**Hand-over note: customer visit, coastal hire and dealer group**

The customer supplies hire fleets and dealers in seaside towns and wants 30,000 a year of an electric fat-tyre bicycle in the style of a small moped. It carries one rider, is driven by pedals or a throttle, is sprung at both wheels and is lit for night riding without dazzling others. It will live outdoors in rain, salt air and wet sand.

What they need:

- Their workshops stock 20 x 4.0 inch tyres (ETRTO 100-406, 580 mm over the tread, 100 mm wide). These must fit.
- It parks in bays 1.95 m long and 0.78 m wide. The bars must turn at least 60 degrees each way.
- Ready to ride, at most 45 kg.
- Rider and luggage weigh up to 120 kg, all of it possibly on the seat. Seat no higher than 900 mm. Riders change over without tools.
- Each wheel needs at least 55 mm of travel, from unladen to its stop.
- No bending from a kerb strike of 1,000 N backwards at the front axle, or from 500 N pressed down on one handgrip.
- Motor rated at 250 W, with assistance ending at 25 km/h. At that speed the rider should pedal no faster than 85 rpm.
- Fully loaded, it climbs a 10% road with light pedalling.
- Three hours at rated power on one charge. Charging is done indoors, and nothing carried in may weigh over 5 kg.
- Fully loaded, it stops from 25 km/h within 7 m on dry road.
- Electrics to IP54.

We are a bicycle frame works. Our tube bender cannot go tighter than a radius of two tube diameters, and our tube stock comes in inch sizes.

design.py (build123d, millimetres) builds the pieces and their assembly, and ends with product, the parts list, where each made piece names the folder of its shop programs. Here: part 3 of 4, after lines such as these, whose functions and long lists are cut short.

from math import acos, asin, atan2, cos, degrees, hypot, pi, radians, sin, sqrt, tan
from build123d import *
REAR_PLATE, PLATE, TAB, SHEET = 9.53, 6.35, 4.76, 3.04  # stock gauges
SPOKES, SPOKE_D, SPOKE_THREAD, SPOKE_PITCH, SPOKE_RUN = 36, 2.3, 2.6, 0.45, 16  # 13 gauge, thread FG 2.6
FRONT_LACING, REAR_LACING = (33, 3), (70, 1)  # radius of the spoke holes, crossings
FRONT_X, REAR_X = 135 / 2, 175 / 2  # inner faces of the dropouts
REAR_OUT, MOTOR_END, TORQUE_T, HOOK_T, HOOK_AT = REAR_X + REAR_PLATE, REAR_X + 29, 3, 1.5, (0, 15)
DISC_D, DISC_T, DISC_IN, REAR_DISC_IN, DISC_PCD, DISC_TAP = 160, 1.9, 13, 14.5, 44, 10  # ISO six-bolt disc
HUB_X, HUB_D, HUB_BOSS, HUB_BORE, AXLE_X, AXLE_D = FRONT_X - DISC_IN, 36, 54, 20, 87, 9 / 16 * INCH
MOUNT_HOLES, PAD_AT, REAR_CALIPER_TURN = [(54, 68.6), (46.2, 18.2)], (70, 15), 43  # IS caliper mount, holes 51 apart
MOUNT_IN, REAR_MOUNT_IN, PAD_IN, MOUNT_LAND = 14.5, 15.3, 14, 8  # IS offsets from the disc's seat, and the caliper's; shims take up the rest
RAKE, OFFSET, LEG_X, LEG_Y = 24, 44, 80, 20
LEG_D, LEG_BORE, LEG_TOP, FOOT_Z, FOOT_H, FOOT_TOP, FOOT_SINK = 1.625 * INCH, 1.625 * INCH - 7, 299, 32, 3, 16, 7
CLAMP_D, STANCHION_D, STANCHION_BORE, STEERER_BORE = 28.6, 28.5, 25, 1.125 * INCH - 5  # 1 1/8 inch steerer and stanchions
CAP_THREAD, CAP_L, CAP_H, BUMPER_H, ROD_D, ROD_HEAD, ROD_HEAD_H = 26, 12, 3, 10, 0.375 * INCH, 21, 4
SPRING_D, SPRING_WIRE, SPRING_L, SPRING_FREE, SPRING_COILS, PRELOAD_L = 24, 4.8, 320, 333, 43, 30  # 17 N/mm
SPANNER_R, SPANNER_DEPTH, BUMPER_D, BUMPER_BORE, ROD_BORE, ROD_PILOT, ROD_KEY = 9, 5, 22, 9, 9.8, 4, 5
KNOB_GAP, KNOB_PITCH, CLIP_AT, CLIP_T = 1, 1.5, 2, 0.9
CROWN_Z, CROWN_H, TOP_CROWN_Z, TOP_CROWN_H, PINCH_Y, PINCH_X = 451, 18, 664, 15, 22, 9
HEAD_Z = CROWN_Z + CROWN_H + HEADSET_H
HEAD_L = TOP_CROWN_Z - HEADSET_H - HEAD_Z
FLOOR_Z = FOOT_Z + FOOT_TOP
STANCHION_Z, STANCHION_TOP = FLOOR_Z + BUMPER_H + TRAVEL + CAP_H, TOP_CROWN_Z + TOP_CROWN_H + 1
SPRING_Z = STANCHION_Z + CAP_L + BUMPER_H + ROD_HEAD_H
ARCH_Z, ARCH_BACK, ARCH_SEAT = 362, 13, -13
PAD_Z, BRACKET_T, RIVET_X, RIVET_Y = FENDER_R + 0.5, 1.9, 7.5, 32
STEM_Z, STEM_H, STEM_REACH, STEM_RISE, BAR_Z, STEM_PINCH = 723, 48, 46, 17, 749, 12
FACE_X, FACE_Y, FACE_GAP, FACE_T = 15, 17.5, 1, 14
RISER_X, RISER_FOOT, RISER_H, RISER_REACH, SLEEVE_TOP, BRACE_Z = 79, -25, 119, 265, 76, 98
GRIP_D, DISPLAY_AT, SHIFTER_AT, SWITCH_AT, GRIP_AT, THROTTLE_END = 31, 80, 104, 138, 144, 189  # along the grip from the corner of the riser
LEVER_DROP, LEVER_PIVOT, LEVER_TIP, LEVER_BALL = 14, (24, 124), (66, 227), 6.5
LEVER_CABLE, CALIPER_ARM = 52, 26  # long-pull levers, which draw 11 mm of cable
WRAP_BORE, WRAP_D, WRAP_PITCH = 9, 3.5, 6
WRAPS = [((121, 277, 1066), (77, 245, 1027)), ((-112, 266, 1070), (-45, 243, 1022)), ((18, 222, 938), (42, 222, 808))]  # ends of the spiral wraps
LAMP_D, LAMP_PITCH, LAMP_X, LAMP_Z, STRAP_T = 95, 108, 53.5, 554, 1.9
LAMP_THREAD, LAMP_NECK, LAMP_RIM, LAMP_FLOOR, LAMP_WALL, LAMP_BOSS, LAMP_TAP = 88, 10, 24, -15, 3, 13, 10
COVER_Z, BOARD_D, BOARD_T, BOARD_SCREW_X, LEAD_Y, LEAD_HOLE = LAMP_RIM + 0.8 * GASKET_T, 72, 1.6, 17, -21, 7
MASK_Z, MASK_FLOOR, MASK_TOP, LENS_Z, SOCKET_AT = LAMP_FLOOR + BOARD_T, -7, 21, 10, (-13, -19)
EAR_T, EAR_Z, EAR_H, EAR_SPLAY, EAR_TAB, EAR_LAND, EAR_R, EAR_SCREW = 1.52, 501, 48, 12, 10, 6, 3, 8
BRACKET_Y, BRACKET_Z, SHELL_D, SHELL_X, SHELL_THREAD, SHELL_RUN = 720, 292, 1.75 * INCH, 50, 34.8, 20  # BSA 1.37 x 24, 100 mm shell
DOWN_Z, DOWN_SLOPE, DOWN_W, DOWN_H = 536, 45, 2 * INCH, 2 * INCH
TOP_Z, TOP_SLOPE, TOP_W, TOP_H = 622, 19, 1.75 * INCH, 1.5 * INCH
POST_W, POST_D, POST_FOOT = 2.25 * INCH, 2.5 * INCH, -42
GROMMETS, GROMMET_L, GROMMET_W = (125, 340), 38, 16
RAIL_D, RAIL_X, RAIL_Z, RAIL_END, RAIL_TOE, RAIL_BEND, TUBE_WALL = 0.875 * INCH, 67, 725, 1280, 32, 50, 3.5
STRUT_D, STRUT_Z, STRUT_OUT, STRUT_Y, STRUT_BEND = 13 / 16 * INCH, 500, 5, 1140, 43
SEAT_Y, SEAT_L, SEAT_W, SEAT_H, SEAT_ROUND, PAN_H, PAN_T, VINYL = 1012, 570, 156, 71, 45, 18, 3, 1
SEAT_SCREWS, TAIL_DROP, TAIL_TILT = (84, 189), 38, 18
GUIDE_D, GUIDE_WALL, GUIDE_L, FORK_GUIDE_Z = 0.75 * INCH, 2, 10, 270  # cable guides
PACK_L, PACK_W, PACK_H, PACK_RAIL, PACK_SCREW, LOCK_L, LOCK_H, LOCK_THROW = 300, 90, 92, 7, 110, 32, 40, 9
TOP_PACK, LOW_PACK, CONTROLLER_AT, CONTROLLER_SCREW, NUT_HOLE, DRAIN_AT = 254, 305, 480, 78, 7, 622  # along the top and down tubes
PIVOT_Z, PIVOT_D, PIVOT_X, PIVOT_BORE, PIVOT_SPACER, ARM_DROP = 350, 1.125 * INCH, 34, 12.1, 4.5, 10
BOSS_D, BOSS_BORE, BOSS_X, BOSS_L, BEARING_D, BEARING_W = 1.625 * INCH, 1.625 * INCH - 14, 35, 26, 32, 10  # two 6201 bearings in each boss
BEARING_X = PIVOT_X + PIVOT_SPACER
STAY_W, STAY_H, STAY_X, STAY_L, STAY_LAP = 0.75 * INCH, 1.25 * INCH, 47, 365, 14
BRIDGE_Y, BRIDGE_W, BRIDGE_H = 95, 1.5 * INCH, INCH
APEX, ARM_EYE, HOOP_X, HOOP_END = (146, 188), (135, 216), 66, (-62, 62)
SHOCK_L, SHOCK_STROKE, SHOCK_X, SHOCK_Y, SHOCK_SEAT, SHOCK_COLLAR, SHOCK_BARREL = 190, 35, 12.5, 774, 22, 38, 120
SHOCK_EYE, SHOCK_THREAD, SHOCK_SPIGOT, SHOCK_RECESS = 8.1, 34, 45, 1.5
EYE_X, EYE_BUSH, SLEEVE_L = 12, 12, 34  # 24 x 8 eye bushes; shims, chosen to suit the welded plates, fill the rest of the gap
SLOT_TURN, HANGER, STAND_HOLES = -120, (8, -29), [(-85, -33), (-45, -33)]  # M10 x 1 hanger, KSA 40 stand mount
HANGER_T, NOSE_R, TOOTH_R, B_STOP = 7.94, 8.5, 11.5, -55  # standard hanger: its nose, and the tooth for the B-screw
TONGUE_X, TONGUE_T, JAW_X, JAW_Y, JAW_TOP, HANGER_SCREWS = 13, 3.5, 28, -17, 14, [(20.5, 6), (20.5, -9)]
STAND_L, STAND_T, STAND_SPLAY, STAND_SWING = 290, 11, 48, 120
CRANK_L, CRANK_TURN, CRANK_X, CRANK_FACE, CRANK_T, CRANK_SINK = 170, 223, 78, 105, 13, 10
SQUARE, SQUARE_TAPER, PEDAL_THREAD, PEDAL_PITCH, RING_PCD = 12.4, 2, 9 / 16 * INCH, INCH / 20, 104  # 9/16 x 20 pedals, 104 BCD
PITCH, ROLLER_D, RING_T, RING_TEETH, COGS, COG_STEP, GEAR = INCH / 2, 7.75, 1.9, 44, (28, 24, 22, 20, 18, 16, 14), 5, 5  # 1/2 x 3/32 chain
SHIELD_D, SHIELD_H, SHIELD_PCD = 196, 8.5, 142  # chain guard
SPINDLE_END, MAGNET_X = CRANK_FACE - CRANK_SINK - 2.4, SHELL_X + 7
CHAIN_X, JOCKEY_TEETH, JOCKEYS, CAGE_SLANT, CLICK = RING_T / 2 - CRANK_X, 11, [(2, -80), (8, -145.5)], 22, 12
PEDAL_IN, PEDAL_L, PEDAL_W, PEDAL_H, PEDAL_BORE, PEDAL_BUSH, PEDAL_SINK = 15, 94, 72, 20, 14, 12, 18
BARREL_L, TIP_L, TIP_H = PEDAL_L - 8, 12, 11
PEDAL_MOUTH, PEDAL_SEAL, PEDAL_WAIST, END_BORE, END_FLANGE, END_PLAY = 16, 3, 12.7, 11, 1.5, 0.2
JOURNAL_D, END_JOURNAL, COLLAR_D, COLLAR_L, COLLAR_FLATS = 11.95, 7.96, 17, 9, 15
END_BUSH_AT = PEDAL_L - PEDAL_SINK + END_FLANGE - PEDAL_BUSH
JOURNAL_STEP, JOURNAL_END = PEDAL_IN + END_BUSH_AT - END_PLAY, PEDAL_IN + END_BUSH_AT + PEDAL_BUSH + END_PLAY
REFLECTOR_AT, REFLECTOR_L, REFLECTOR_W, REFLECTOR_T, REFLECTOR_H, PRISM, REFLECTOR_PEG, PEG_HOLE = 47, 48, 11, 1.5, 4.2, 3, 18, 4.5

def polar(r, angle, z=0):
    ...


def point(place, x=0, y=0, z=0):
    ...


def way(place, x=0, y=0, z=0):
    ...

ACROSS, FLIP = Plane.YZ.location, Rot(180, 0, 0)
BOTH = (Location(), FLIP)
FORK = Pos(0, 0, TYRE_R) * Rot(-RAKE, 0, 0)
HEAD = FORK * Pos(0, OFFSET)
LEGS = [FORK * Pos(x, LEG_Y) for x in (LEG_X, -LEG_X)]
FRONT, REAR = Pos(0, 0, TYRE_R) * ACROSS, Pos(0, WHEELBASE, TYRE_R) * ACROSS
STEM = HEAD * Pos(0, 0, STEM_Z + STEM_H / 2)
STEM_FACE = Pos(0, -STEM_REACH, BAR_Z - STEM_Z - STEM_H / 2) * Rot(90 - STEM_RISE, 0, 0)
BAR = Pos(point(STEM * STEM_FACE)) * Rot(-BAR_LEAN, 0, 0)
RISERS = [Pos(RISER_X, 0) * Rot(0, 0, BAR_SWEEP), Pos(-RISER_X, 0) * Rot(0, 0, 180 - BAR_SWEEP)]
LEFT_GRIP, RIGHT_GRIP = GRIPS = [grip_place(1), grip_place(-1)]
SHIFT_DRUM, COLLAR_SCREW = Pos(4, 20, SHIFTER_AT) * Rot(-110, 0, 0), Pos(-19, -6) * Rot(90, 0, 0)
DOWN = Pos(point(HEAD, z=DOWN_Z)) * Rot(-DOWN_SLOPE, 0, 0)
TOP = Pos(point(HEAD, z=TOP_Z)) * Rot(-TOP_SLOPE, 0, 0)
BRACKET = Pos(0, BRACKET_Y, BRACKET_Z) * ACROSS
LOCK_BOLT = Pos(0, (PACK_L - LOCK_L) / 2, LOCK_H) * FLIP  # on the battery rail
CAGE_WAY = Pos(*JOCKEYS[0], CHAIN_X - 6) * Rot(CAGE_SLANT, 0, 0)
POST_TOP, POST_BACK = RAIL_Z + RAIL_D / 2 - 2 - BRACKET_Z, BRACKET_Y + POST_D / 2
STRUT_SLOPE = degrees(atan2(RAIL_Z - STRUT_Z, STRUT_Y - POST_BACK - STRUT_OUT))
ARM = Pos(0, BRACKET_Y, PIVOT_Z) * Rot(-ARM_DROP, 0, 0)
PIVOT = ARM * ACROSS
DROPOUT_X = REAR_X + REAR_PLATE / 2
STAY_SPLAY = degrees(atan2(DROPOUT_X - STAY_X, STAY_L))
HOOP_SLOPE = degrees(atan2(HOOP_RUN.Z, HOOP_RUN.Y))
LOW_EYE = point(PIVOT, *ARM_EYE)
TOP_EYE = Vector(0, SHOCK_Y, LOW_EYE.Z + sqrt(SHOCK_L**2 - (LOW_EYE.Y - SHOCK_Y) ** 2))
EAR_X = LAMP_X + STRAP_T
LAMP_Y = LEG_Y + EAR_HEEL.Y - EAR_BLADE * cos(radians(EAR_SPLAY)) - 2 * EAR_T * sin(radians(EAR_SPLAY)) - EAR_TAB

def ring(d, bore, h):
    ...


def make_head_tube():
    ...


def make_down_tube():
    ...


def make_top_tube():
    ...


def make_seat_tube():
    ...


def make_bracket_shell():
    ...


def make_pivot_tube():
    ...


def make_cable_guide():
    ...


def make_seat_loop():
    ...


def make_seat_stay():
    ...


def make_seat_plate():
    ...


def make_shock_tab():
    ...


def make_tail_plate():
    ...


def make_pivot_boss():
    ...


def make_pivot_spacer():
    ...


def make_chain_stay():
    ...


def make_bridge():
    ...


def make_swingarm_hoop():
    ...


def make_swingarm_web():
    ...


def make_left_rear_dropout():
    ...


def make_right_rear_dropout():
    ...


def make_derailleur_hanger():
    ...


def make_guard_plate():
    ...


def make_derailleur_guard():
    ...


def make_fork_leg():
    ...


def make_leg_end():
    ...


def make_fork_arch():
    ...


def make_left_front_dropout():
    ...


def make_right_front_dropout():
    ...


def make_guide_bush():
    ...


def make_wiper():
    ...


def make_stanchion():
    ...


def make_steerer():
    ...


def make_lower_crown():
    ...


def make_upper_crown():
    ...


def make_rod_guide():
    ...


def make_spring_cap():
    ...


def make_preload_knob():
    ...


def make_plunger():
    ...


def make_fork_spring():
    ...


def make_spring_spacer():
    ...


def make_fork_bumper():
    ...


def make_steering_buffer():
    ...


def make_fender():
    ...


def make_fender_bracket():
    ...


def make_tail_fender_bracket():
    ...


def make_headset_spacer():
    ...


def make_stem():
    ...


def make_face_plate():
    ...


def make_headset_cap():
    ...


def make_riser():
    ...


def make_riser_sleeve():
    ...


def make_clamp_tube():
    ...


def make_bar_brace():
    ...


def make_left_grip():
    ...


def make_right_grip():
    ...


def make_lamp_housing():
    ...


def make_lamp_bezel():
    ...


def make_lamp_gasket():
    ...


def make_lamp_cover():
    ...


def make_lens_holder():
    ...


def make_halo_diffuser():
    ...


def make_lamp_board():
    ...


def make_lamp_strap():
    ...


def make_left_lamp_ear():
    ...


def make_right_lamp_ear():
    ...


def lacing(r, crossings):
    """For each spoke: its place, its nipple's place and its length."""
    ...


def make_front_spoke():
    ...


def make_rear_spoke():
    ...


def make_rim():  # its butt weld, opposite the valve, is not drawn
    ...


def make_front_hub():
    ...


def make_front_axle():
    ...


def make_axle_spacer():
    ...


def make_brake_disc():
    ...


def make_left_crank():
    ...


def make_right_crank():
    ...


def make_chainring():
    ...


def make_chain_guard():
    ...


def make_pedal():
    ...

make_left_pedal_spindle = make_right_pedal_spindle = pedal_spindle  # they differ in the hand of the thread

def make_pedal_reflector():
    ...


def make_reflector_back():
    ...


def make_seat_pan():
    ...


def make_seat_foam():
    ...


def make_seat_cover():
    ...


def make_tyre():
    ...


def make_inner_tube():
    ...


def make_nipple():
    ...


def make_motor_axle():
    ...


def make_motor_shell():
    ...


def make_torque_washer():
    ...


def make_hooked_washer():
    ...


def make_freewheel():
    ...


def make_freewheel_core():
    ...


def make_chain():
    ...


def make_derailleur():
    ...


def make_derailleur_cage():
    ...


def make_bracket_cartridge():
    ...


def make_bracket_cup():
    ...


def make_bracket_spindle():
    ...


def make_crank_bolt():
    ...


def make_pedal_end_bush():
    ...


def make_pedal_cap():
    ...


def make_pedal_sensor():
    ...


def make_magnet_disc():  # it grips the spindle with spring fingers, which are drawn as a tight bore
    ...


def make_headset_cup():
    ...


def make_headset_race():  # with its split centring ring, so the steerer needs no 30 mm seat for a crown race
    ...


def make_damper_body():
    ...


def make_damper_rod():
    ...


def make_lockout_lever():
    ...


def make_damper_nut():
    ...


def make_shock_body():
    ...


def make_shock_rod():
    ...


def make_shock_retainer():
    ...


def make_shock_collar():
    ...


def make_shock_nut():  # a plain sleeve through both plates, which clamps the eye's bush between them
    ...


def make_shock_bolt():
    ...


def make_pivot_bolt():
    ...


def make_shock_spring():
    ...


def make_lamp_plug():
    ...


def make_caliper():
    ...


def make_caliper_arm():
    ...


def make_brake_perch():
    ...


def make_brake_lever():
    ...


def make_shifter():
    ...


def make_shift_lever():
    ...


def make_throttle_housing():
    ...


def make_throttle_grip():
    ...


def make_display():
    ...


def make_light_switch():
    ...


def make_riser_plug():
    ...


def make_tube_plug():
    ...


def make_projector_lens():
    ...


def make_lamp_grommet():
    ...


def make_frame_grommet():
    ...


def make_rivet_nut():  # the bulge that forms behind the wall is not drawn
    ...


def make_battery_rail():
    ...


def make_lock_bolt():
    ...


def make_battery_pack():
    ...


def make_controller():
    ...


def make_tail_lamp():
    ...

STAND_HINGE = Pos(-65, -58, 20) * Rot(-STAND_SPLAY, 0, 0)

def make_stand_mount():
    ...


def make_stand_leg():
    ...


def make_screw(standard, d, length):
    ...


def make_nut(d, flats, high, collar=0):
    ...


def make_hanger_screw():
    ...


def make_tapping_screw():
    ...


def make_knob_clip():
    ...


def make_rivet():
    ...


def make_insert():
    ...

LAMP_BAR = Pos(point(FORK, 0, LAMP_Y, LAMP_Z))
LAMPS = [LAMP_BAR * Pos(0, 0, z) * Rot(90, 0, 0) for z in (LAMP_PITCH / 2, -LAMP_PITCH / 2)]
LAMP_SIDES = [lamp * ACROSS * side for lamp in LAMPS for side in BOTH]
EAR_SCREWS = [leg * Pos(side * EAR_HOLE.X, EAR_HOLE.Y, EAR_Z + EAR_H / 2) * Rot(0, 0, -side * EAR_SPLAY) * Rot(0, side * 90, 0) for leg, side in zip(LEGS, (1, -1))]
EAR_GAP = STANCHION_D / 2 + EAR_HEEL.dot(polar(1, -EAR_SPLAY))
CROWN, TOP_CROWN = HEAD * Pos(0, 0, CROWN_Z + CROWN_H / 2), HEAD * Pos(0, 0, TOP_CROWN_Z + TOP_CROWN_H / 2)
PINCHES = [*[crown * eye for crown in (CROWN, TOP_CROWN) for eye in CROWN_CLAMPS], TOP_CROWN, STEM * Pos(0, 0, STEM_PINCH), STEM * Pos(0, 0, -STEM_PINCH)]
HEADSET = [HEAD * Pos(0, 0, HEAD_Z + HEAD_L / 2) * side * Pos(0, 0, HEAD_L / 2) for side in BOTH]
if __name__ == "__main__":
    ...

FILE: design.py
    TAIL, KNEE = Pos(0, RAIL_END + RAIL_D / 2 + TAB - ARCH_BACK, RAIL_Z - ARCH_Z - TAIL_DROP), Pos(0, ARCH_BACK + 5 * BRACKET_T, PAD_Z + 5 * BRACKET_T)
    FENDERS, TAIL_FRONT = (FORK, TAIL * KNEE * Rot(-TAIL_TILT, 0, 0) * KNEE.inverse()), TAIL * Pos(0, ARCH_BACK - TAB, ARCH_Z) * Rot(90, 0, 0)
    STAYS = [side * Pos(STAY_X, 0) * Rot(0, 0, -STAY_SPLAY) for side in (ARM, ARM * Rot(0, 180, 0))]
    PIVOT_BEARINGS = [PIVOT * side * Pos(0, 0, BEARING_X + k * BEARING_W) for k in (0, 1) for side in BOTH]
    PIVOT_END = PIVOT * Pos(0, 0, BEARING_X + 2 * BEARING_W + PIVOT_SPACER)
    DOWN_GUIDES = [[DOWN * Pos(side * (DOWN_W + GUIDE_D) / 2, y) * Rot(-90, 0, 0) for y in (430, 540)] for side in (1, -1)]
    STAY_GUIDES = [[stay * Pos(0, y, (STAY_H + GUIDE_D) / 2) * Rot(-90, 0, 0) for y in (130, 290)] for stay in STAYS]  # on the left stay, and under the right one, away from the chain
    POST_GUIDES = [Pos((POST_W + GUIDE_D) / 2, BRACKET_Y - 15, z) * FLIP for z in (640, 450)]
    SEAT_GUIDES = [Pos(RAIL_X - (RAIL_D + GUIDE_D) / 2, y, RAIL_Z) * Rot(90, 0, 0) for y in (1120, 900)]
    FORK_GUIDE = LEGS[0] * Pos(0, (LEG_D + GUIDE_D) / 2, FORK_GUIDE_Z) * FLIP  # behind the left leg, it keeps the brake cable off the wheel
    SEAT = Pos(0, SEAT_Y, RAIL_Z + RAIL_D / 2)
    SEAT_PLATES = [SEAT * Pos(0, k * SEAT_SCREWS[1]) for k in (-1, 0, 1)]
    PACKS = [TOP * Pos(0, TOP_PACK, TOP_H / 2), DOWN * Pos(0, LOW_PACK, DOWN_H / 2)]
    RAIL_NUTS = [pack * hole for pack in PACKS for hole in GridLocations(0, PACK_SCREW, 1, 3)]
    KNOB = LEGS[0] * Pos(0, 0, STANCHION_TOP + CAP_H + KNOB_GAP)
    CONTROLLER = DOWN * Pos(0, CONTROLLER_AT, -DOWN_H / 2 - 1) * FLIP
    SHOCK = Plane(TOP_EYE, (1, 0, 0), LOW_EYE - TOP_EYE).location
    EYES = [Pos(TOP_EYE) * ACROSS, Pos(LOW_EYE) * ACROSS]

    DISCS = [FRONT * Pos(0, 0, HUB_X), REAR * Pos(0, 0, REAR_X - REAR_DISC_IN)]
    CALIPERS = [FORK * ACROSS * Pos(0, 0, HUB_X + PAD_IN), DISCS[1] * Pos(0, 0, PAD_IN) * Rot(0, 0, REAR_CALIPER_TURN)]
    STAND = REAR * Pos(0, 0, REAR_OUT)
    CALIPER_SEATS = [place * Pos(*hole, t - PAD_IN) for place, t in zip(CALIPERS, (DISC_IN + PLATE, REAR_DISC_IN + REAR_PLATE)) for hole in MOUNT_HOLES]
    CRANKS = [BRACKET * Rot(0, 0, CRANK_TURN + turn) * side * Pos(0, 0, CRANK_X) for turn, side in zip((180, 0), BOTH)]
    SPINDLES = [arm * Pos(CRANK_L, 0, CRANK_FACE - CRANK_X) for arm in CRANKS]
    PEDALS = [Pos(point(spindle, z=PEDAL_IN)) * Rot(-tilt, 0, turn) for spindle, tilt, turn in zip(SPINDLES, (5, 8), (0, 180))]
    PEDAL_AXES = [pedal * ACROSS for pedal in PEDALS]
    REFLECTORS = [pedal * Pos(REFLECTOR_AT, 0) * Rot(turn, 0, 0) * Pos(0, 0, PEDAL_W / 2) for pedal in PEDALS for turn in (90, -90)]
    DISPLAY = LEFT_GRIP * Pos(0, 0, DISPLAY_AT) * FLIP
    COLLARS = [place * COLLAR_SCREW for place in (DISPLAY, RIGHT_GRIP * Pos(0, 0, SHIFTER_AT), *[side * Pos(0, 0, z) for side in GRIPS for z in (LEVER_PIVOT[1], SWITCH_AT)])]
    LAMP_PLUG = Pos(27, 172, 708) * ACROSS
    front_lacing, rear_lacing = lacing(*FRONT_LACING), lacing(*REAR_LACING)

    def at(piece, places, shift=Location()):
        return [place * shift * piece for place in places]

    def holes(places, x, y):
        return [place * hole for place in places for hole in GridLocations(x, y, 2 if x else 1, 2 if y else 1)]

    assembly = Compound(children=[
        HEAD * Pos(0, 0, HEAD_Z + HEAD_L / 2) * make_head_tube(),  # Head tube-1
        DOWN * make_down_tube(),  # Down tube-1
        TOP * make_top_tube(),  # Top tube-1
        BRACKET * make_seat_tube(),  # Seat tube-1
        BRACKET * make_bracket_shell(),  # Bracket shell-1
        PIVOT * Pos(0, 0, -PIVOT_X) * make_pivot_tube(),  # Pivot tube-1
        Pos(0, BRACKET_Y, RAIL_Z) * make_seat_loop(),  # Seat loop-1
        Pos(0, POST_BACK + STRUT_OUT, STRUT_Z) * Rot(STRUT_SLOPE, 0, 0) * make_seat_stay(),  # Seat stay-1
        *at(make_seat_plate(), SEAT_PLATES, Pos(0, 0, -TAB)),  # Seat plate
        *at(make_shock_tab(), [EYES[0] * side for side in BOTH], Pos(0, 0, SHOCK_X)),  # Shock tab
        TAIL * Pos(0, ARCH_BACK, ARCH_Z) * Rot(90, 0, 0) * make_tail_plate(),  # Tail plate-1
        *at(make_tube_plug(), [Pos(point(BRACKET, y=y)) * side for y, side in zip((POST_TOP, POST_FOOT), BOTH)]),  # Tube plug
        *at(make_frame_grommet(), [DOWN * Pos(0, y, -DOWN_H / 2) for y in GROMMETS]),  # Frame grommet
        *at(make_cable_guide(), sum([*DOWN_GUIDES, POST_GUIDES, SEAT_GUIDES, *STAY_GUIDES], [])),  # Cable guide

        *at(make_pivot_boss(), [PIVOT * side for side in BOTH], Pos(0, 0, BOSS_X)),  # Pivot boss
        *at(make_chain_stay(), STAYS),  # Chain stay
        ARM * Pos(0, BRIDGE_Y) * Rot(0, 0, 90) * make_bridge(),  # Bridge-1
        Pos(point(PIVOT, *APEX)) * Rot(HOOP_SLOPE, 0, 0) * make_swingarm_hoop(),  # Swingarm hoop-1
        *at(make_swingarm_web(), [PIVOT * Pos(0, 0, x) for x in (SHOCK_X, -SHOCK_X - TAB)]),  # Swingarm web
        REAR * Pos(0, 0, REAR_X) * make_left_rear_dropout(),  # Left rear dropout-1
        REAR * Pos(0, 0, -REAR_OUT) * make_right_rear_dropout(),  # Right rear dropout-1
        REAR * Pos(0, 0, -REAR_X - HANGER_T) * make_derailleur_hanger(),  # Derailleur hanger-1
        *at(make_hanger_screw(), [REAR * Pos(*hole, -REAR_X) for hole in HANGER_SCREWS]),  # Hanger screw with thread lock
        *at(ring(BEARING_D, 18.5, BEARING_W), PIVOT_BEARINGS),  # Pivot bearing outer ring
        *at(ring(18.4, 12, BEARING_W), PIVOT_BEARINGS),  # Pivot bearing inner ring
        *at(make_pivot_spacer(), [*[PIVOT * side * Pos(0, 0, PIVOT_X) for side in BOTH], PIVOT_END * FLIP]),  # Pivot spacer
        PIVOT_BEARINGS[3] * Pos(0, 0, BEARING_W) * make_pivot_bolt(),  # Pivot bolt-1
        PIVOT_END * make_nut(10, 16, 8.4, 3),  # Pivot nut-1
        SHOCK * make_shock_rod(),  # Shock rod-1
        SHOCK * Pos(0, 0, SHOCK_L) * FLIP * make_shock_body(),  # Shock body-1
        SHOCK * Pos(0, 0, SHOCK_SEAT) * make_shock_spring(),  # Shock spring-1
        SHOCK * Pos(0, 0, SHOCK_SEAT) * make_shock_retainer(),  # Shock retainer-1
        SHOCK * Pos(0, 0, SHOCK_L - SHOCK_COLLAR) * FLIP * make_shock_collar(),  # Shock collar-1
        *at(ring(EYE_BUSH, SHOCK_EYE, 2 * EYE_X), EYES, Pos(0, 0, -EYE_X)),  # Shock eye bush
        *at(ring(14, SHOCK_EYE, SHOCK_X - EYE_X), [eye * side for eye in EYES for side in BOTH], Pos(0, 0, EYE_X)),  # Shock shim
        *at(make_shock_bolt(), EYES, Pos(0, 0, SHOCK_X + TAB)),  # Shock bolt
        *at(make_shock_nut(), EYES, FLIP * Pos(0, 0, SHOCK_X + TAB)),  # Shock nut

        *at(make_fork_leg(), LEGS, Pos(0, 0, LEG_TOP)),  # Fork leg
        *at(make_leg_end(), LEGS, Pos(0, 0, FOOT_Z)),  # Leg end
        FORK * make_fork_arch(),  # Fork arch-1
        FORK * ACROSS * Pos(0, 0, FRONT_X) * make_left_front_dropout(),  # Left front dropout-1
        FORK * ACROSS * Pos(0, 0, -FRONT_X - PLATE) * make_right_front_dropout(),  # Right front dropout-1
        FORK_GUIDE * make_cable_guide(),  # Fork cable guide-1
        *at(make_guide_bush(), LEGS, Pos(0, 0, LEG_TOP)),  # Guide bush
        *at(make_wiper(), LEGS, Pos(0, 0, LEG_TOP)),  # Wiper
        *at(make_stanchion(), LEGS, Pos(0, 0, STANCHION_Z)),  # Stanchion
        *at(make_rod_guide(), LEGS, Pos(0, 0, STANCHION_Z) * FLIP),  # Rod guide
        *at(make_fork_bumper(), [leg * Pos(0, 0, FLOOR_Z) for leg in LEGS] + [LEGS[0] * Pos(0, 0, STANCHION_Z + CAP_L)]),  # Fork bumper
        LEGS[0] * Pos(0, 0, FLOOR_Z - ROD_PILOT) * make_plunger(),  # Plunger-1
        LEGS[0] * Pos(0, 0, FOOT_Z + FOOT_SINK) * FLIP * make_screw("ISO4762", 6, 16),  # Plunger screw with thread lock-1
        LEGS[0] * Pos(0, 0, SPRING_Z) * make_fork_spring(),  # Fork spring-1
        LEGS[0] * Pos(0, 0, SPRING_Z + SPRING_L) * make_spring_spacer(),  # Spring spacer-1
        LEGS[0] * Pos(0, 0, STANCHION_TOP) * make_spring_cap(),  # Spring cap-1
        KNOB * make_preload_knob(),  # Preload knob-1
        KNOB * Pos(0, 0, CLIP_AT - PRELOAD_L) * make_knob_clip(),  # Knob clip-1
        LEGS[1] * Pos(0, 0, STANCHION_TOP) * make_damper_body(),  # Damper body-1
        LEGS[1] * Pos(0, 0, FLOOR_Z - ROD_PILOT) * make_damper_rod(),  # Damper rod-1
        LEGS[1] * Pos(0, 0, STANCHION_TOP + CAP_H + 0.05) * make_lockout_lever(),  # Lockout lever-1
        LEGS[1] * Pos(0, 0, FOOT_Z + FOOT_SINK) * FLIP * make_damper_nut(),  # Damper nut-1
        CROWN * make_lower_crown(),  # Lower crown-1
        TOP_CROWN * make_upper_crown(),  # Upper crown-1
        HEAD * Pos(0, 0, CROWN_Z) * make_steerer(),  # Steerer-1
        *at(make_screw("ISO4762", 6, 20), PINCHES, Pos(0, PINCH_Y) * ACROSS * Pos(0, 0, PINCH_X)),  # Pinch screw
        *at(make_steering_buffer(), LEGS, Pos(0, 0, CROWN_Z + CROWN_H)),  # Steering buffer
        *at(make_headset_cup(), HEADSET),  # Headset cup
        *at(make_headset_race(), HEADSET),  # Headset race
        TOP_CROWN * Pos(0, 0, TOP_CROWN_H / 2) * make_headset_spacer(),  # Headset spacer-1
        STEM * make_stem(),  # Stem-1
        STEM * Pos(0, 0, -3) * ring(10, 6, 12),  # Star nut-1
        *at(ring(STEERER_BORE + 0.6, 10, 0.7), [STEM * Pos(0, 0, z) for z in (-2, 7)]),  # Star spring
        STEM * Pos(0, 0, STEM_H / 2) * make_headset_cap(),  # Headset cap-1
        STEM * Pos(0, 0, STEM_H / 2 + 3) * make_screw("ISO4762", 6, 30),  # Headset screw with thread lock-1
        STEM * STEM_FACE * make_face_plate(),  # Face plate-1
        *at(make_screw("ISO4762", 5, 25), holes([STEM * STEM_FACE], 2 * FACE_X, 2 * FACE_Y), Pos(0, 0, FACE_T)),  # Face plate screw

        *at(make_riser(), [BAR * riser for riser in RISERS]),  # Riser
        *at(make_riser_sleeve(), [BAR * riser for riser in RISERS]),  # Riser sleeve
        *at(make_riser_plug(), [BAR * riser for riser in RISERS], Pos(0, 0, RISER_FOOT)),  # Riser plug
        BAR * make_clamp_tube(),  # Clamp tube-1
        BAR * Pos(0, 0, BRACE_Z) * make_bar_brace(),  # Bar brace-1
        LEFT_GRIP * Pos(0, 0, RISER_REACH) * make_left_grip(),  # Left grip-1
        RIGHT_GRIP * Pos(0, 0, RISER_REACH) * make_right_grip(),  # Right grip-1
        *at(make_brake_perch(), GRIPS),  # Brake perch
        *at(make_brake_lever(), GRIPS),  # Brake lever
        RIGHT_GRIP * make_shifter(),  # Shifter-1
        RIGHT_GRIP * SHIFT_DRUM * make_shift_lever(),  # Shift lever-1
        RIGHT_GRIP * make_throttle_housing(),  # Throttle housing-1
        RIGHT_GRIP * Pos(0, 0, GRIP_AT + 0.05) * make_throttle_grip(),  # Throttle grip-1
        DISPLAY * make_display(),  # Display-1
        LEFT_GRIP * make_light_switch(),  # Light switch-1
        *at(make_screw("ISO4762", 4, 12), COLLARS),  # Collar screw
        LAMP_PLUG * make_lamp_plug(),  # Lamp plug-1

        FORK * Pos(EAR_X, LAMP_Y, LAMP_Z) * ACROSS * make_left_lamp_ear(),  # Left lamp ear-1
        FORK * Pos(-EAR_X - EAR_T, LAMP_Y, LAMP_Z) * ACROSS * make_right_lamp_ear(),  # Right lamp ear-1
        *at(make_screw("ISO7380", 4, 20), EAR_SCREWS, Pos(0, 0, EAR_T)),  # Ear screw
        *at(make_nut(4, 7, 3.2, 1.8), EAR_SCREWS, Pos(0, 0, -EAR_GAP - EAR_T) * FLIP),  # Ear nut
        *at(make_lamp_strap(), [LAMP_BAR * ACROSS * side for side in BOTH], Pos(0, 0, LAMP_X)),  # Lamp strap
        *at(make_screw("ISO4017", 6, 20), [LAMP_BAR * ACROSS * side for side in BOTH], Pos(0, 0, EAR_X + EAR_T)),  # Strap bolt
        *at(make_nut(6, 10, 5.2, 1.8), [LAMP_BAR * ACROSS * side for side in BOTH], Pos(0, 0, LAMP_X) * FLIP),  # Strap nut
        *at(ring(12, 6.4, 1.6), LAMP_SIDES, Pos(0, 0, EAR_X)),  # Lamp washer
        *at(make_screw("ISO4017", 6, 12), LAMP_SIDES, Pos(0, 0, EAR_X + 1.6)),  # Lamp bolt with thread lock
        *at(make_lamp_housing(), LAMPS),  # Lamp housing
        *at(make_lamp_grommet(), LAMPS, Pos(0, LEAD_Y, LAMP_FLOOR)),  # Lamp grommet
        *at(make_lamp_board(), LAMPS, Pos(0, 0, LAMP_FLOOR)),  # Lamp board
        *at(make_lens_holder(), LAMPS),  # Lens holder
        *at(make_screw("ISO7380", 3, 10), holes(LAMPS, 2 * BOARD_SCREW_X, 0), Pos(0, 0, MASK_Z + 2)),  # Board screw with nylon patch

        *at(make_projector_lens(), LAMPS, Pos(0, 0, LENS_Z)),  # Projector lens
        *at(make_halo_diffuser(), LAMPS, Pos(0, 0, MASK_TOP)),  # Halo diffuser
        *at(make_lamp_gasket(), LAMPS, Pos(0, 0, LAMP_RIM)),  # Lamp gasket
        *at(make_lamp_cover(), LAMPS, Pos(0, 0, COVER_Z)),  # Lamp cover
        *at(make_lamp_bezel(), LAMPS),  # Lamp bezel

        *at(make_tyre(), (FRONT, REAR)),  # Tyre
        *at(make_inner_tube(), (FRONT, REAR)),  # Inner tube
        *at(make_rim(), (FRONT, REAR)),  # Rim
        *at(make_front_spoke(), [FRONT * place for place, _, _ in front_lacing]),  # Front spoke
        *at(make_rear_spoke(), [REAR * place for place, _, _ in rear_lacing]),  # Rear spoke
        *at(make_nipple(), [FRONT * place for _, place, _ in front_lacing] + [REAR * place for _, place, _ in rear_lacing]),  # Nipple
        FRONT * make_front_hub(),  # Front hub-1
        FRONT * make_front_axle(),  # Front axle-1
        *at(ring(26, 15.2, 8), [FRONT * side for side in BOTH], Pos(0, 0, HUB_X - 8)),  # Hub bearing outer ring
        *at(ring(15.1, 10, 8), [FRONT * side for side in BOTH], Pos(0, 0, HUB_X - 8)),  # Hub bearing inner ring
        *at(make_axle_spacer(), [FRONT * side for side in BOTH], Pos(0, 0, HUB_X)),  # Axle spacer
        *at(make_hooked_washer(), [FORK * ACROSS * Rot(0, turn, 0) for turn in (0, 180)], Pos(0, 0, FRONT_X + PLATE)),  # Hooked washer
        *at(ring(20, 10.5, 2), [FRONT * side for side in BOTH], Pos(0, 0, FRONT_X + PLATE + HOOK_T)),  # Axle washer
        *at(make_nut(10, 16, 8.4), [FRONT * side for side in BOTH], Pos(0, 0, FRONT_X + PLATE + HOOK_T + 2)),  # Front axle nut
        *at(make_brake_disc(), DISCS),  # Brake disc
        *at(make_screw("ISO7380", 5, 10), [place * hole for place in DISCS for hole in PolarLocations(DISC_PCD / 2, 6)], Pos(0, 0, DISC_T)),  # Disc screw with thread lock
        *at(make_caliper(), CALIPERS),  # Caliper
        *at(make_caliper_arm(), CALIPERS, Pos(*PAD_AT, 14.05)),  # Caliper arm
        *at(ring(12, 6, MOUNT_IN - PAD_IN), [CALIPERS[0] * Pos(hole) for hole in MOUNT_HOLES]),  # Front caliper shim
        *at(ring(12, 6, REAR_MOUNT_IN - PAD_IN), [CALIPERS[1] * Pos(hole) for hole in MOUNT_HOLES]),  # Rear caliper shim
        *at(ring(12, 6.4, 1.6), CALIPER_SEATS),  # Caliper washer
        *at(make_screw("ISO4762", 6, 16), CALIPER_SEATS[:2], Pos(0, 0, 1.6)),  # Front caliper screw with thread lock
        *at(make_screw("ISO4762", 6, 20), CALIPER_SEATS[2:], Pos(0, 0, 1.6)),  # Rear caliper screw with thread lock
        REAR * make_motor_axle(),  # Motor axle-1
        REAR * make_motor_shell(),  # Motor shell-1
        *at(make_torque_washer(), [REAR * Rot(0, 0, SLOT_TURN) * side for side in BOTH], Pos(0, 0, REAR_OUT) * Rot(0, 0, -SLOT_TURN)),  # Torque washer
        REAR * Pos(0, 0, -REAR_OUT - TORQUE_T - SHEET) * make_guard_plate(),  # Guard plate-1
        REAR * make_derailleur_guard(),  # Derailleur guard-1
        *at(make_nut(12, 18, 10.8), [REAR * side * Pos(0, 0, REAR_OUT + TORQUE_T + t) for side, t in zip(BOTH, (0, SHEET))]),  # Rear axle nut
        *at(make_fender(), FENDERS),  # Fender
        FENDERS[0] * Pos(0, RIVET_Y, PAD_Z) * Rot(0, 0, -90) * make_fender_bracket(),  # Fender bracket-1
        FENDERS[1] * Pos(0, RIVET_Y, PAD_Z) * Rot(0, 0, -90) * make_tail_fender_bracket(),  # Tail fender bracket-1
        *at(make_rivet(), holes([place * Pos(0, RIVET_Y, PAD_Z + BRACKET_T) for place in FENDERS], 2 * RIVET_X, 0)),  # Fender rivet
        FORK * Pos(0, ARCH_SEAT, ARCH_Z) * Rot(90, 0, 0) * make_screw("ISO7380", 5, 35),  # Arch screw-1
        TAIL_FRONT * make_screw("ISO7380", 5, 16),  # Tail screw-1
        *at(make_nut(5, 8, 4.7, 1.5), holes([TAIL_FRONT], 80, 0)),  # Tail nut
        *at(make_nut(5, 8, 4.7, 1.5), (FORK, TAIL), Pos(0, ARCH_BACK + BRACKET_T, ARCH_Z) * Rot(-90, 0, 0)),  # Fender nut
        TAIL * Pos(0, ARCH_BACK, ARCH_Z) * Rot(-90, 0, 0) * make_tail_lamp(),  # Tail lamp-1

        BRACKET * make_bracket_cartridge(),  # Bracket cartridge-1
        BRACKET * Rot(0, 0, CRANK_TURN) * make_bracket_spindle(),  # Bracket spindle-1
        BRACKET * Pos(0, 0, SHELL_X) * make_pedal_sensor(),  # Pedal sensor-1
        BRACKET * Pos(0, 0, SHELL_X + 1) * make_bracket_cup(),  # Bracket cup-1
        BRACKET * Pos(0, 0, MAGNET_X) * make_magnet_disc(),  # Magnet disc-1
        CRANKS[0] * make_left_crank(),  # Left crank-1
        CRANKS[1] * make_right_crank(),  # Right crank-1
        *at(make_crank_bolt(), CRANKS, Pos(0, 0, CRANK_FACE - CRANK_X - CRANK_SINK)),  # Crank bolt
        CRANKS[1] * FLIP * make_chainring(),  # Chainring-1
        *at(make_screw("ISO7380", 8, 12), [CRANKS[1] * FLIP * hole for hole in PolarLocations(RING_PCD / 2, 4, 45)], Pos(0, 0, RING_T)),  # Chainring screw with thread lock
        CRANKS[1] * Pos(0, 0, SHIELD_H) * FLIP * make_chain_guard(),  # Chain guard-1
        *at(make_tapping_screw(), [CRANKS[1] * FLIP * hole for hole in PolarLocations(SHIELD_PCD / 2, 4, 45)], Pos(0, 0, RING_T)),  # Chain guard screw
        REAR * make_freewheel(),  # Freewheel-1
        REAR * make_freewheel_core(),  # Freewheel core-1
        REAR * make_derailleur(),  # Derailleur-1
        REAR * make_derailleur_cage(),  # Derailleur cage-1
        REAR * Pos(0, 0, CHAIN_X) * make_chain(),  # Chain-1
        SPINDLES[0] * make_left_pedal_spindle(),  # Left pedal spindle-1
        SPINDLES[1] * make_right_pedal_spindle(),  # Right pedal spindle-1
        *at(make_pedal(), PEDALS),  # Pedal
        *at(ring(PEDAL_MOUTH + 0.2, JOURNAL_D - 0.3, PEDAL_SEAL), PEDAL_AXES),  # Pedal seal
        *at(ring(PEDAL_BORE + 0.04, 12, PEDAL_BUSH), PEDAL_AXES, Pos(0, 0, PEDAL_SEAL)),  # Pedal bush
        *at(make_pedal_end_bush(), PEDAL_AXES, Pos(0, 0, END_BUSH_AT)),  # Pedal end bush
        *at(ring(15, 5.3, 1.2), SPINDLES, Pos(0, 0, JOURNAL_END)),  # Pedal washer
        *at(make_screw("ISO7380", 5, 10), SPINDLES, Pos(0, 0, JOURNAL_END + 1.2)),  # Pedal screw with thread lock
        *at(make_pedal_cap(), PEDAL_AXES, Pos(0, 0, BARREL_L)),  # Pedal cap
        *at(make_reflector_back(), REFLECTORS),  # Reflector back
        *at(make_pedal_reflector(), REFLECTORS, Pos(0, 0, REFLECTOR_H - REFLECTOR_T)),  # Pedal reflector

        SEAT * make_seat_pan(),  # Seat pan-1
        SEAT * make_seat_foam(),  # Seat foam-1
        SEAT * make_seat_cover(),  # Seat cover-1
        *at(make_insert(), holes(SEAT_PLATES, SEAT_SCREWS[0], 0), FLIP),  # Seat insert
        *at(make_screw("ISO4762", 6, 16), holes(SEAT_PLATES, SEAT_SCREWS[0], 0), FLIP * Pos(0, 0, TAB)),  # Seat screw with nylon patch
        *at(make_battery_rail(), PACKS),  # Battery rail
        *at(make_lock_bolt(), PACKS, LOCK_BOLT),  # Lock bolt
        *at(make_battery_pack(), PACKS),  # Battery pack
        *at(make_screw("ISO7380", 5, 12), RAIL_NUTS, Pos(0, 0, 3.5)),  # Rail screw with thread lock
        CONTROLLER * make_controller(),  # Controller-1
        *at(make_rivet_nut(), RAIL_NUTS + holes([CONTROLLER * Pos(0, 0, -1)], 0, 2 * CONTROLLER_SCREW)),  # Rivet nut
        *at(make_screw("ISO7380", 5, 12), holes([CONTROLLER], 0, 2 * CONTROLLER_SCREW), Pos(0, 0, 2)),  # Controller screw with thread lock
        STAND * make_stand_mount(),  # Stand mount-1
        STAND * STAND_HINGE * make_stand_leg(),  # Stand leg-1
        *at(make_screw("ISO4762", 6, 20), [STAND * Pos(*hole, STAND_T) for hole in STAND_HOLES]),  # Stand screw with thread lock
    ])

    def copies(name, last=2, first=1):
        return [f"{name}-{k}" for k in range(first, last + 1)]

    def joint(name, kind, on, moves, place, **more):
        return {"name": name, "type": kind, "on": on, "moves": moves, "at": place.position, "axis": way(place, z=1), **more}

    def stop(name, value, *between):
        return {"joint": name, "at": value, "between": between}

    def put(names, place=None, travel=40, side=1):
        """A step of assembly, along the Z of a place."""
        return {"put": names.split(", ") if isinstance(names, str) else names} | ({"from": way(place, z=side), "travel": travel} if place else {})

    def put_pair(name, travel=40, first=1, side=1):
        """One copy from the left, the next from the right."""
        return [put(f"{name}-{first}", ACROSS, travel, side), put(f"{name}-{first + 1}", ACROSS, travel, -side)]

    def group(name, *steps):
        return {"group": name, "steps": steps}

    def run(body, *spots):
        return [(body, Vector(spot)) for spot in spots]

    def cable(d, *runs):
        bodies, spots = zip(*sum(runs, []))
        ways = [(after - before).normalized() for before, after in zip(spots[:1] + spots, spots[1:] + spots[-1:])]
        return {"d": d, "finish": "black rubber", "through": list(zip(bodies, spots, ways))}

    def wheel_steps(k, spoke_name, place, laced):
        return [put(f"Rim-{k}", ACROSS, 160), {"put": copies(spoke_name, SPOKES), "in_place": "threaded"},
                *[put(f"Nipple-{(k - 1) * SPOKES + n}", place * nipple, 22) for n, (_, nipple, _) in enumerate(laced, 1)],
                {"put": [f"Inner tube-{k}"], "in_place": "wound"}, {"put": [f"Tyre-{k}"], "in_place": "wound"},  # both are levered over the rim's lip
                put(f"Brake disc-{k}", ACROSS, 60), put(copies("Disc screw with thread lock", 6 * k, 6 * k - 5), ACROSS)]

    def lamp_steps(k):
        inside = [f"Lamp grommet-{k}", f"Lamp board-{k}", f"Lens holder-{k}", copies("Board screw with nylon patch", 2 * k, 2 * k - 1), f"Projector lens-{k}",
                  f"Halo diffuser-{k}", f"Lamp gasket-{k}", f"Lamp cover-{k}", f"Lamp bezel-{k}"]
        return [group(f"lamp {k}", put(f"Lamp housing-{k}"), *[put(names, LAMPS[0], 60) for names in inside]), put(f"@lamp {k}", LAMPS[0], 100),
                *put_pair("Lamp washer", 20, 2 * k - 1), *put_pair("Lamp bolt with thread lock", 30, 2 * k - 1)]

    def pedal_steps(k, hand):
        out, sides = SPINDLES[k - 1], list(enumerate(REFLECTORS, 1))[2 * k - 2:2 * k]
        return [*[group(f"reflector {n}", put(f"Reflector back-{n}"), put(f"Pedal reflector-{n}", place)) for n, place in sides],
                group(f"pedal {k}", put(f"Pedal-{k}"), *[put(f"Pedal {name}-{k}", out, side=side) for name, side in (("bush", -1), ("seal", -1), ("end bush", 1))],
                      put(f"{hand} pedal spindle-1", out, 110, -1), *[put(f"Pedal {name}-{k}", out) for name in ("washer", "screw with thread lock", "cap")],
                      *[put(f"@reflector {n}", place) for n, place in sides]),
                put(f"@pedal {k}", out)]

    def fender_group(k, bracket):
        return group(f"fender {k}", put(f"Fender-{k}"), put(bracket, FENDERS[k - 1]), put(copies("Fender rivet", 2 * k, 2 * k - 1), FENDERS[k - 1], 60))

    def eye_angle(length):
        a, b = (LOW_EYE - PIVOT.position).length, (TOP_EYE - PIVOT.position).length
        return degrees(acos((a * a + b * b - length**2) / (2 * a * b)))

    SWING = eye_angle(SHOCK_L) - eye_angle(SHOCK_L - SHOCK_STROKE)
    TILT = (LOW_EYE - TOP_EYE).get_signed_angle(point(PIVOT * Rot(0, 0, SWING), *ARM_EYE) - TOP_EYE, Vector(1, 0, 0))
    LOCK = degrees(atan2(OFFSET - LEG_Y, LEG_X) + acos((DOWN_W / 2 + 19.25) / hypot(OFFSET - LEG_Y, LEG_X)))
    KNOB_IN, KNOB_OUT = [360 * way_out / KNOB_PITCH for way_out in (-KNOB_GAP, PRELOAD_L - CLIP_AT - CLIP_T - KNOB_GAP - CAP_H - CAP_L)]
    SHIFT, CAGE_RATIO = [CLICK * (GEAR + 1 - len(COGS)), CLICK * GEAR], COG_STEP / CLICK / cos(radians(CAGE_SLANT))
    BLADE, BRAKE_RATIO = Vector(LEVER_TIP) - Vector(LEVER_PIVOT), (LEVER_CABLE - LEVER_PIVOT[0]) / CALIPER_ARM
    PULL = degrees(atan2(BLADE.X, BLADE.Y) + asin((LEVER_PIVOT[0] - GRIP_D / 2 - LEVER_BALL) / BLADE.length))

    WELDS = {"Seat tube-1": ["Bracket shell-1", "Pivot tube-1", "Down tube-1", "Top tube-1", "Seat loop-1", "Seat stay-1", *copies("Shock tab"), *copies("Cable guide", 6, 5)],
             "Top tube-1": ["Head tube-1"], "Down tube-1": ["Head tube-1", *copies("Cable guide", 4)],
             "Seat loop-1": ["Seat stay-1", "Tail plate-1", *copies("Seat plate", 3), *copies("Cable guide", 8, 7)],
             "Chain stay-1": ["Pivot boss-1", "Bridge-1", "Left rear dropout-1", *copies("Cable guide", 10, 9)],
             "Chain stay-2": ["Pivot boss-2", "Bridge-1", "Right rear dropout-1", *copies("Cable guide", 12, 11)],
             "Swingarm hoop-1": ["Left rear dropout-1", "Right rear dropout-1", *copies("Swingarm web")], "Bridge-1": copies("Swingarm web"),
             "Fork leg-1": ["Leg end-1", "Fork arch-1", "Left front dropout-1", "Fork cable guide-1"], "Fork leg-2": ["Leg end-2", "Fork arch-1", "Right front dropout-1"],
             "Leg end-1": ["Left front dropout-1"], "Leg end-2": ["Right front dropout-1"],
             "Riser-1": ["Riser sleeve-1", "Bar brace-1"], "Riser-2": ["Riser sleeve-2", "Bar brace-1"], "Clamp tube-1": copies("Riser sleeve"),
             "Guard plate-1": ["Derailleur guard-1"],
             **{f"Reflector back-{k}": [f"Pedal reflector-{k}"] for k in range(1, 5)}}  # the reflectors are welded by ultrasound, all else by TIG
    PRESSED = {"Head tube-1": copies("Headset cup"), "Front hub-1": copies("Hub bearing outer ring"),
               **{f"Pivot boss-{k}": copies("Pivot bearing outer ring", 4)[k - 1::2] for k in (1, 2)},
               "Seat tube-1": copies("Tube plug"), "Lower crown-1": ["Steerer-1"], "Steerer-1": copies("Star spring"), "Bracket spindle-1": ["Magnet disc-1", "Left crank-1", "Right crank-1"],
               "Seat pan-1": copies("Seat insert", 6),  # knurled, and pressed in hot
               "Riser-1": ["Left grip-1", "Riser plug-1"], "Riser-2": ["Right grip-1", "Riser plug-2"], "Plunger-1": ["Fork bumper-1", "Fork bumper-3"], "Damper rod-1": ["Fork bumper-2"],
               **{f"Stanchion-{k}": [f"Steering buffer-{k}"] for k in (1, 2)},
               **{f"Pedal-{k}": [f"Pedal {name}-{k}" for name in ("seal", "bush", "end bush", "cap")] for k in (1, 2)},
               **{f"Rim-{k}": [f"Tyre-{k}"] for k in (1, 2)}}  # it is the air that presses the beads onto their seats
    CLAMPED = {"Stanchion-1": ["Lower crown-1", "Upper crown-1", "Left lamp ear-1"], "Stanchion-2": ["Lower crown-1", "Upper crown-1", "Right lamp ear-1"],
               "Steerer-1": ["Upper crown-1", "Stem-1"], "Clamp tube-1": ["Stem-1", "Face plate-1"],
               "Riser-1": ["Brake perch-1", "Display-1", "Light switch-1"], "Riser-2": ["Brake perch-2", "Shifter-1", "Throttle housing-1"]}
    CRIMPED = {"Top tube-1": copies("Rivet nut", 3), "Down tube-1": copies("Rivet nut", 8, 4), "Star nut-1": copies("Star spring")}
    SNAPPED = {**{f"Fork leg-{k}": [f"Guide bush-{k}", f"Wiper-{k}"] for k in (1, 2)}, **{f"Pedal-{k}": copies("Reflector back", 2 * k, 2 * k - 1) for k in (1, 2)}}
    RIVETED = {f"Fender-{k}": copies("Fender rivet", 2 * k, 2 * k - 1) for k in (1, 2)}
    GLUED = {"Seat pan-1": ["Seat foam-1", "Seat cover-1"],  # the cover's hem is also turned in and stapled
             **{f"Lens holder-{k}": [f"Projector lens-{k}", f"Halo diffuser-{k}"] for k in (1, 2)}}  # neutral-cure silicone

    # Cables. Each electric one holds all the cores of its unit, feed and return
    wraps = [(Plane(a, z_dir=Vector(b) - Vector(a)).location, (Vector(b) - Vector(a)).length) for a, b in WRAPS]

    def bundle(side, d, turn):
        """Through the wrap on one side of the handlebar, then the one behind the lamps."""
        return run("steering", *[point(place, *polar((WRAP_BORE - d) / 2, turn, z)) for place, length in (wraps[side], wraps[2]) for z in (0, length / 2, length)])

    def guided(body, guides, x=0):
        return run(body, *[point(guide, x, 0, z) for guide in guides for z in (0, GUIDE_L)])

    def to_swingarm(side, x=0):
        """Along one side of the down tube, round the pivot boss and along the chain stay."""
        return (run("frame", point(DOWN, side * 36 + x, GROMMETS[1] + 45, -30)) + guided("frame", DOWN_GUIDES[side < 0], x)
                + run("frame", (side * 45 + x, BRACKET_Y, PIVOT_Z + side * 28)) + guided("swingarm", STAY_GUIDES[side < 0], x))

    def lamp_lead(lamp):
        return run("lamps", point(lamp, *SOCKET_AT, MASK_Z + 1.5), *[point(lamp, 0, LEAD_Y, LAMP_FLOOR + z) for z in (2, -8)])

    INTO_FRAME = run("frame", *[point(DOWN, x, y, z) for x, y, z in ((27, GROMMETS[0] - 30, -40), (0, GROMMETS[0], -25), (0, GROMMETS[0] + 40, 0), (0, GROMMETS[1] - 40, 0), (0, GROMMETS[1], -25))])
    PLUGS, POWER_PLUGS = [run("frame", point(CONTROLLER, 0, end * (CONTROLLER_SCREW - 10), 20)) for end in (1, -1)]
    BESIDE_POST = run("frame", (52, BRACKET_Y - 45, 385), (38, BRACKET_Y - 75, 322))
    LEADS = [(LEFT_GRIP, 0, 100, (38, 0, 103), (38, 0, 75)), (LEFT_GRIP, 0, 180, (22, -18, DISPLAY_AT), (40, -14, DISPLAY_AT - 6)), (LEFT_GRIP, 0, 260, (0, 24, GRIP_AT - 13), (14, 20, 100)),
             (RIGHT_GRIP, 1, 90, (38, 0, 103), (38, 0, 75)), (RIGHT_GRIP, 1, 270, (0, -21, GRIP_AT - 11), (12, -18, 100))]  # brake switch, display, light switch; brake switch, throttle
    cables = [
        cable(5, run("front lever", point(LEFT_GRIP, LEVER_CABLE, 0, 116)), run("steering", point(LEFT_GRIP, LEVER_CABLE, 0, 77)), bundle(0, 5, 0), run("steering", point(HEAD, 34, 26, 480), point(HEAD, 38, 26, 440)),
              guided("lowers", [FORK_GUIDE]), run("lowers", point(CALIPERS[0], 87, 68, 16)), run("front arm", point(CALIPERS[0], 96, 4, 16))),
        cable(5, run("rear lever", point(RIGHT_GRIP, LEVER_CABLE, 0, 116)), run("steering", point(RIGHT_GRIP, LEVER_CABLE, 0, 77)), bundle(1, 5, 180), INTO_FRAME, to_swingarm(1, -4),
              run("swingarm", point(REAR, -90, 85, 110), point(CALIPERS[1], 87, 68, 16)), run("rear arm", point(CALIPERS[1], 96, 4, 16))),
        cable(1.6, run("front arm", point(CALIPERS[0], 96, 4, 16), (93, 88, 258), (110, 84, 246))) | {"finish": "stainless steel"},
        cable(4, run("shift lever", point(RIGHT_GRIP * SHIFT_DRUM, 12, 8, 6)), run("steering", *[point(RIGHT_GRIP * SHIFT_DRUM, 12, y, 2) for y in (32, 55)]), bundle(1, 4, 0), INTO_FRAME, to_swingarm(-1),
              run("swingarm", point(ARM, -DROPOUT_X - 18, STAY_L, -10), point(REAR, 20, 40, -110), point(REAR, 52, -10, -108), point(REAR, 33, -49, -108)), run("cage", point(REAR * CAGE_WAY, 5, 0, -8))),
        *[cable(3, run("steering", point(place, *outlet), point(place, *bow)), bundle(side, 3, turn), INTO_FRAME, PLUGS) for place, side, turn, outlet, bow in LEADS],
        cable(3.5, lamp_lead(LAMPS[0]), run("lamps", (4, 194, 830)), run("steering", (24, 192, 760), (14, 178, 716), LAMP_PLUG.position)),
        cable(3.5, lamp_lead(LAMPS[1]), run("steering", (3, 186, 730), (12, 174, 713), LAMP_PLUG.position)),
        cable(3.5, run("steering", point(LAMP_PLUG, z=22), (59, 178, 716), (48, 198, 750), (40, 210, 795), (42, 226, 798)), INTO_FRAME, PLUGS),
        cable(7, run("frame", point(PACKS[0], 35, 120, 3.5), point(PACKS[0], 42, 135, -20)), guided("frame", POST_GUIDES, 3), BESIDE_POST, POWER_PLUGS),
        cable(7, run("frame", point(PACKS[1], 10, PACK_L / 2, 3.5), point(PACKS[1], 22, PACK_L / 2 + 30, 2)), BESIDE_POST, POWER_PLUGS),
        cable(7, PLUGS, to_swingarm(1, 3), run("swingarm", point(ARM, DROPOUT_X + 14, STAY_L, 20), point(REAR, -25, 5, REAR_X + 40), point(REAR, z=MOTOR_END))),
        cable(3, run("frame", point(TAIL, 49, ARCH_BACK + 10, ARCH_Z), point(TAIL, 60, ARCH_BACK - 4, ARCH_Z), (RAIL_X - 15, RAIL_END - 70, RAIL_Z - 12)), guided("frame", SEAT_GUIDES),
              run("frame", (36, BRACKET_Y + 30, RAIL_Z - 25)), guided("frame", POST_GUIDES, -4), BESIDE_POST, POWER_PLUGS),
        cable(3, run("frame", point(BRACKET, -8, -27, SHELL_X + 3), (36, BRACKET_Y - 60, BRACKET_Z - 10)), POWER_PLUGS),
        *[cable(WRAP_D, run("steering", *[point(place, *polar((WRAP_BORE + WRAP_D) / 2, 90 * k, WRAP_PITCH * k / 4)) for k in range(round(4 * length / WRAP_PITCH))])) for place, length in wraps],
    ]

    def made(material, finish, names):
        return {name: {"folder": name.lower().replace(" ", "_"), "material": material, "finish": finish} for name in names.split(", ")}

    def bought(what, names, finish="zinc steel", material=None, grams=None, threads=None):
        more = {"finish": finish, "material": material, "grams": grams, "threads": threads}
        return {name: {"bought": what} | {key: value for key, value in more.items() if value} for name in names.split(", ")}

    def thread(male, d, pitch, z0, z1, places=(Location(),)):
        return [{"male": male, "d": d, "pitch": pitch, "from": point(place, z=z0), "to": point(place, z=z1)} for place in places]

    def collar_thread(z):
        return thread(False, 4, 0.7, -5, -12, [Pos(0, 0, z) * COLLAR_SCREW])

    ALLOY, BLACK, PLASTIC, RUBBER = "aluminium 6061-T6", "black paint", "black plastic", "black rubber"
    MOTOR, SHOCK_UNIT, RAIL_UNIT = "geared hub motor 48 V 250 W 55 N m, 175 mm", "rear shock damper 190 x 35", "battery rail with sprung contacts and key lock"
    DAMPER, LEVER, CALIPER = "hydraulic lockout damper cartridge, 80 mm stroke", "brake lever with return spring and cut-off switch", "cable disc brake caliper with pads and return spring"
    SHIFTER, THROTTLE, SIDE_STAND = "7-speed indexed thumb shifter", "half-twist Hall throttle 5 V with return spring", "side stand with over-centre spring"
    FREEWHEEL, DERAILLEUR = "7-speed screw-on freewheel 14-28", "7-speed rear derailleur with return spring"
    CARTRIDGE, HEADSET_UNIT, STAR_NUT = "bottom bracket cartridge bearing BSA 100, square taper", "sealed headset bearing ZS49/28.6", "star nut 1 1/8 inch M6"
    pieces = {
        **made(ALLOY, "white paint", "Head tube, Down tube, Top tube, Seat tube, Bracket shell, Pivot tube, Seat loop, Seat stay, Seat plate, Shock tab, Tail plate, Cable guide"),
        **made(ALLOY, "white paint", "Pivot boss, Chain stay, Bridge, Swingarm hoop, Swingarm web, Left rear dropout, Right rear dropout"),
        **made(ALLOY, BLACK, "Fork leg, Leg end, Fork arch, Left front dropout, Right front dropout, Lower crown, Upper crown"),
        "Fork cable guide": {"folder": "cable_guide", "material": ALLOY, "finish": BLACK},
        **made(ALLOY, BLACK, "Spring cap, Preload knob"),  # anodised black
        **made(ALLOY, BLACK, "Headset spacer, Headset cap, Stem, Face plate, Lamp bezel, Rim, Front hub, Left crank, Right crank"),
        **made(ALLOY, "aluminium", "Rod guide, Derailleur hanger"),
        **made("free-cutting steel 11SMnPb30", "zinc steel", "Axle spacer, Pivot spacer"),
        **made("aluminium A380", BLACK, "Lamp housing"),
        **made("aluminium A380", "dark grey paint", "Pedal"),
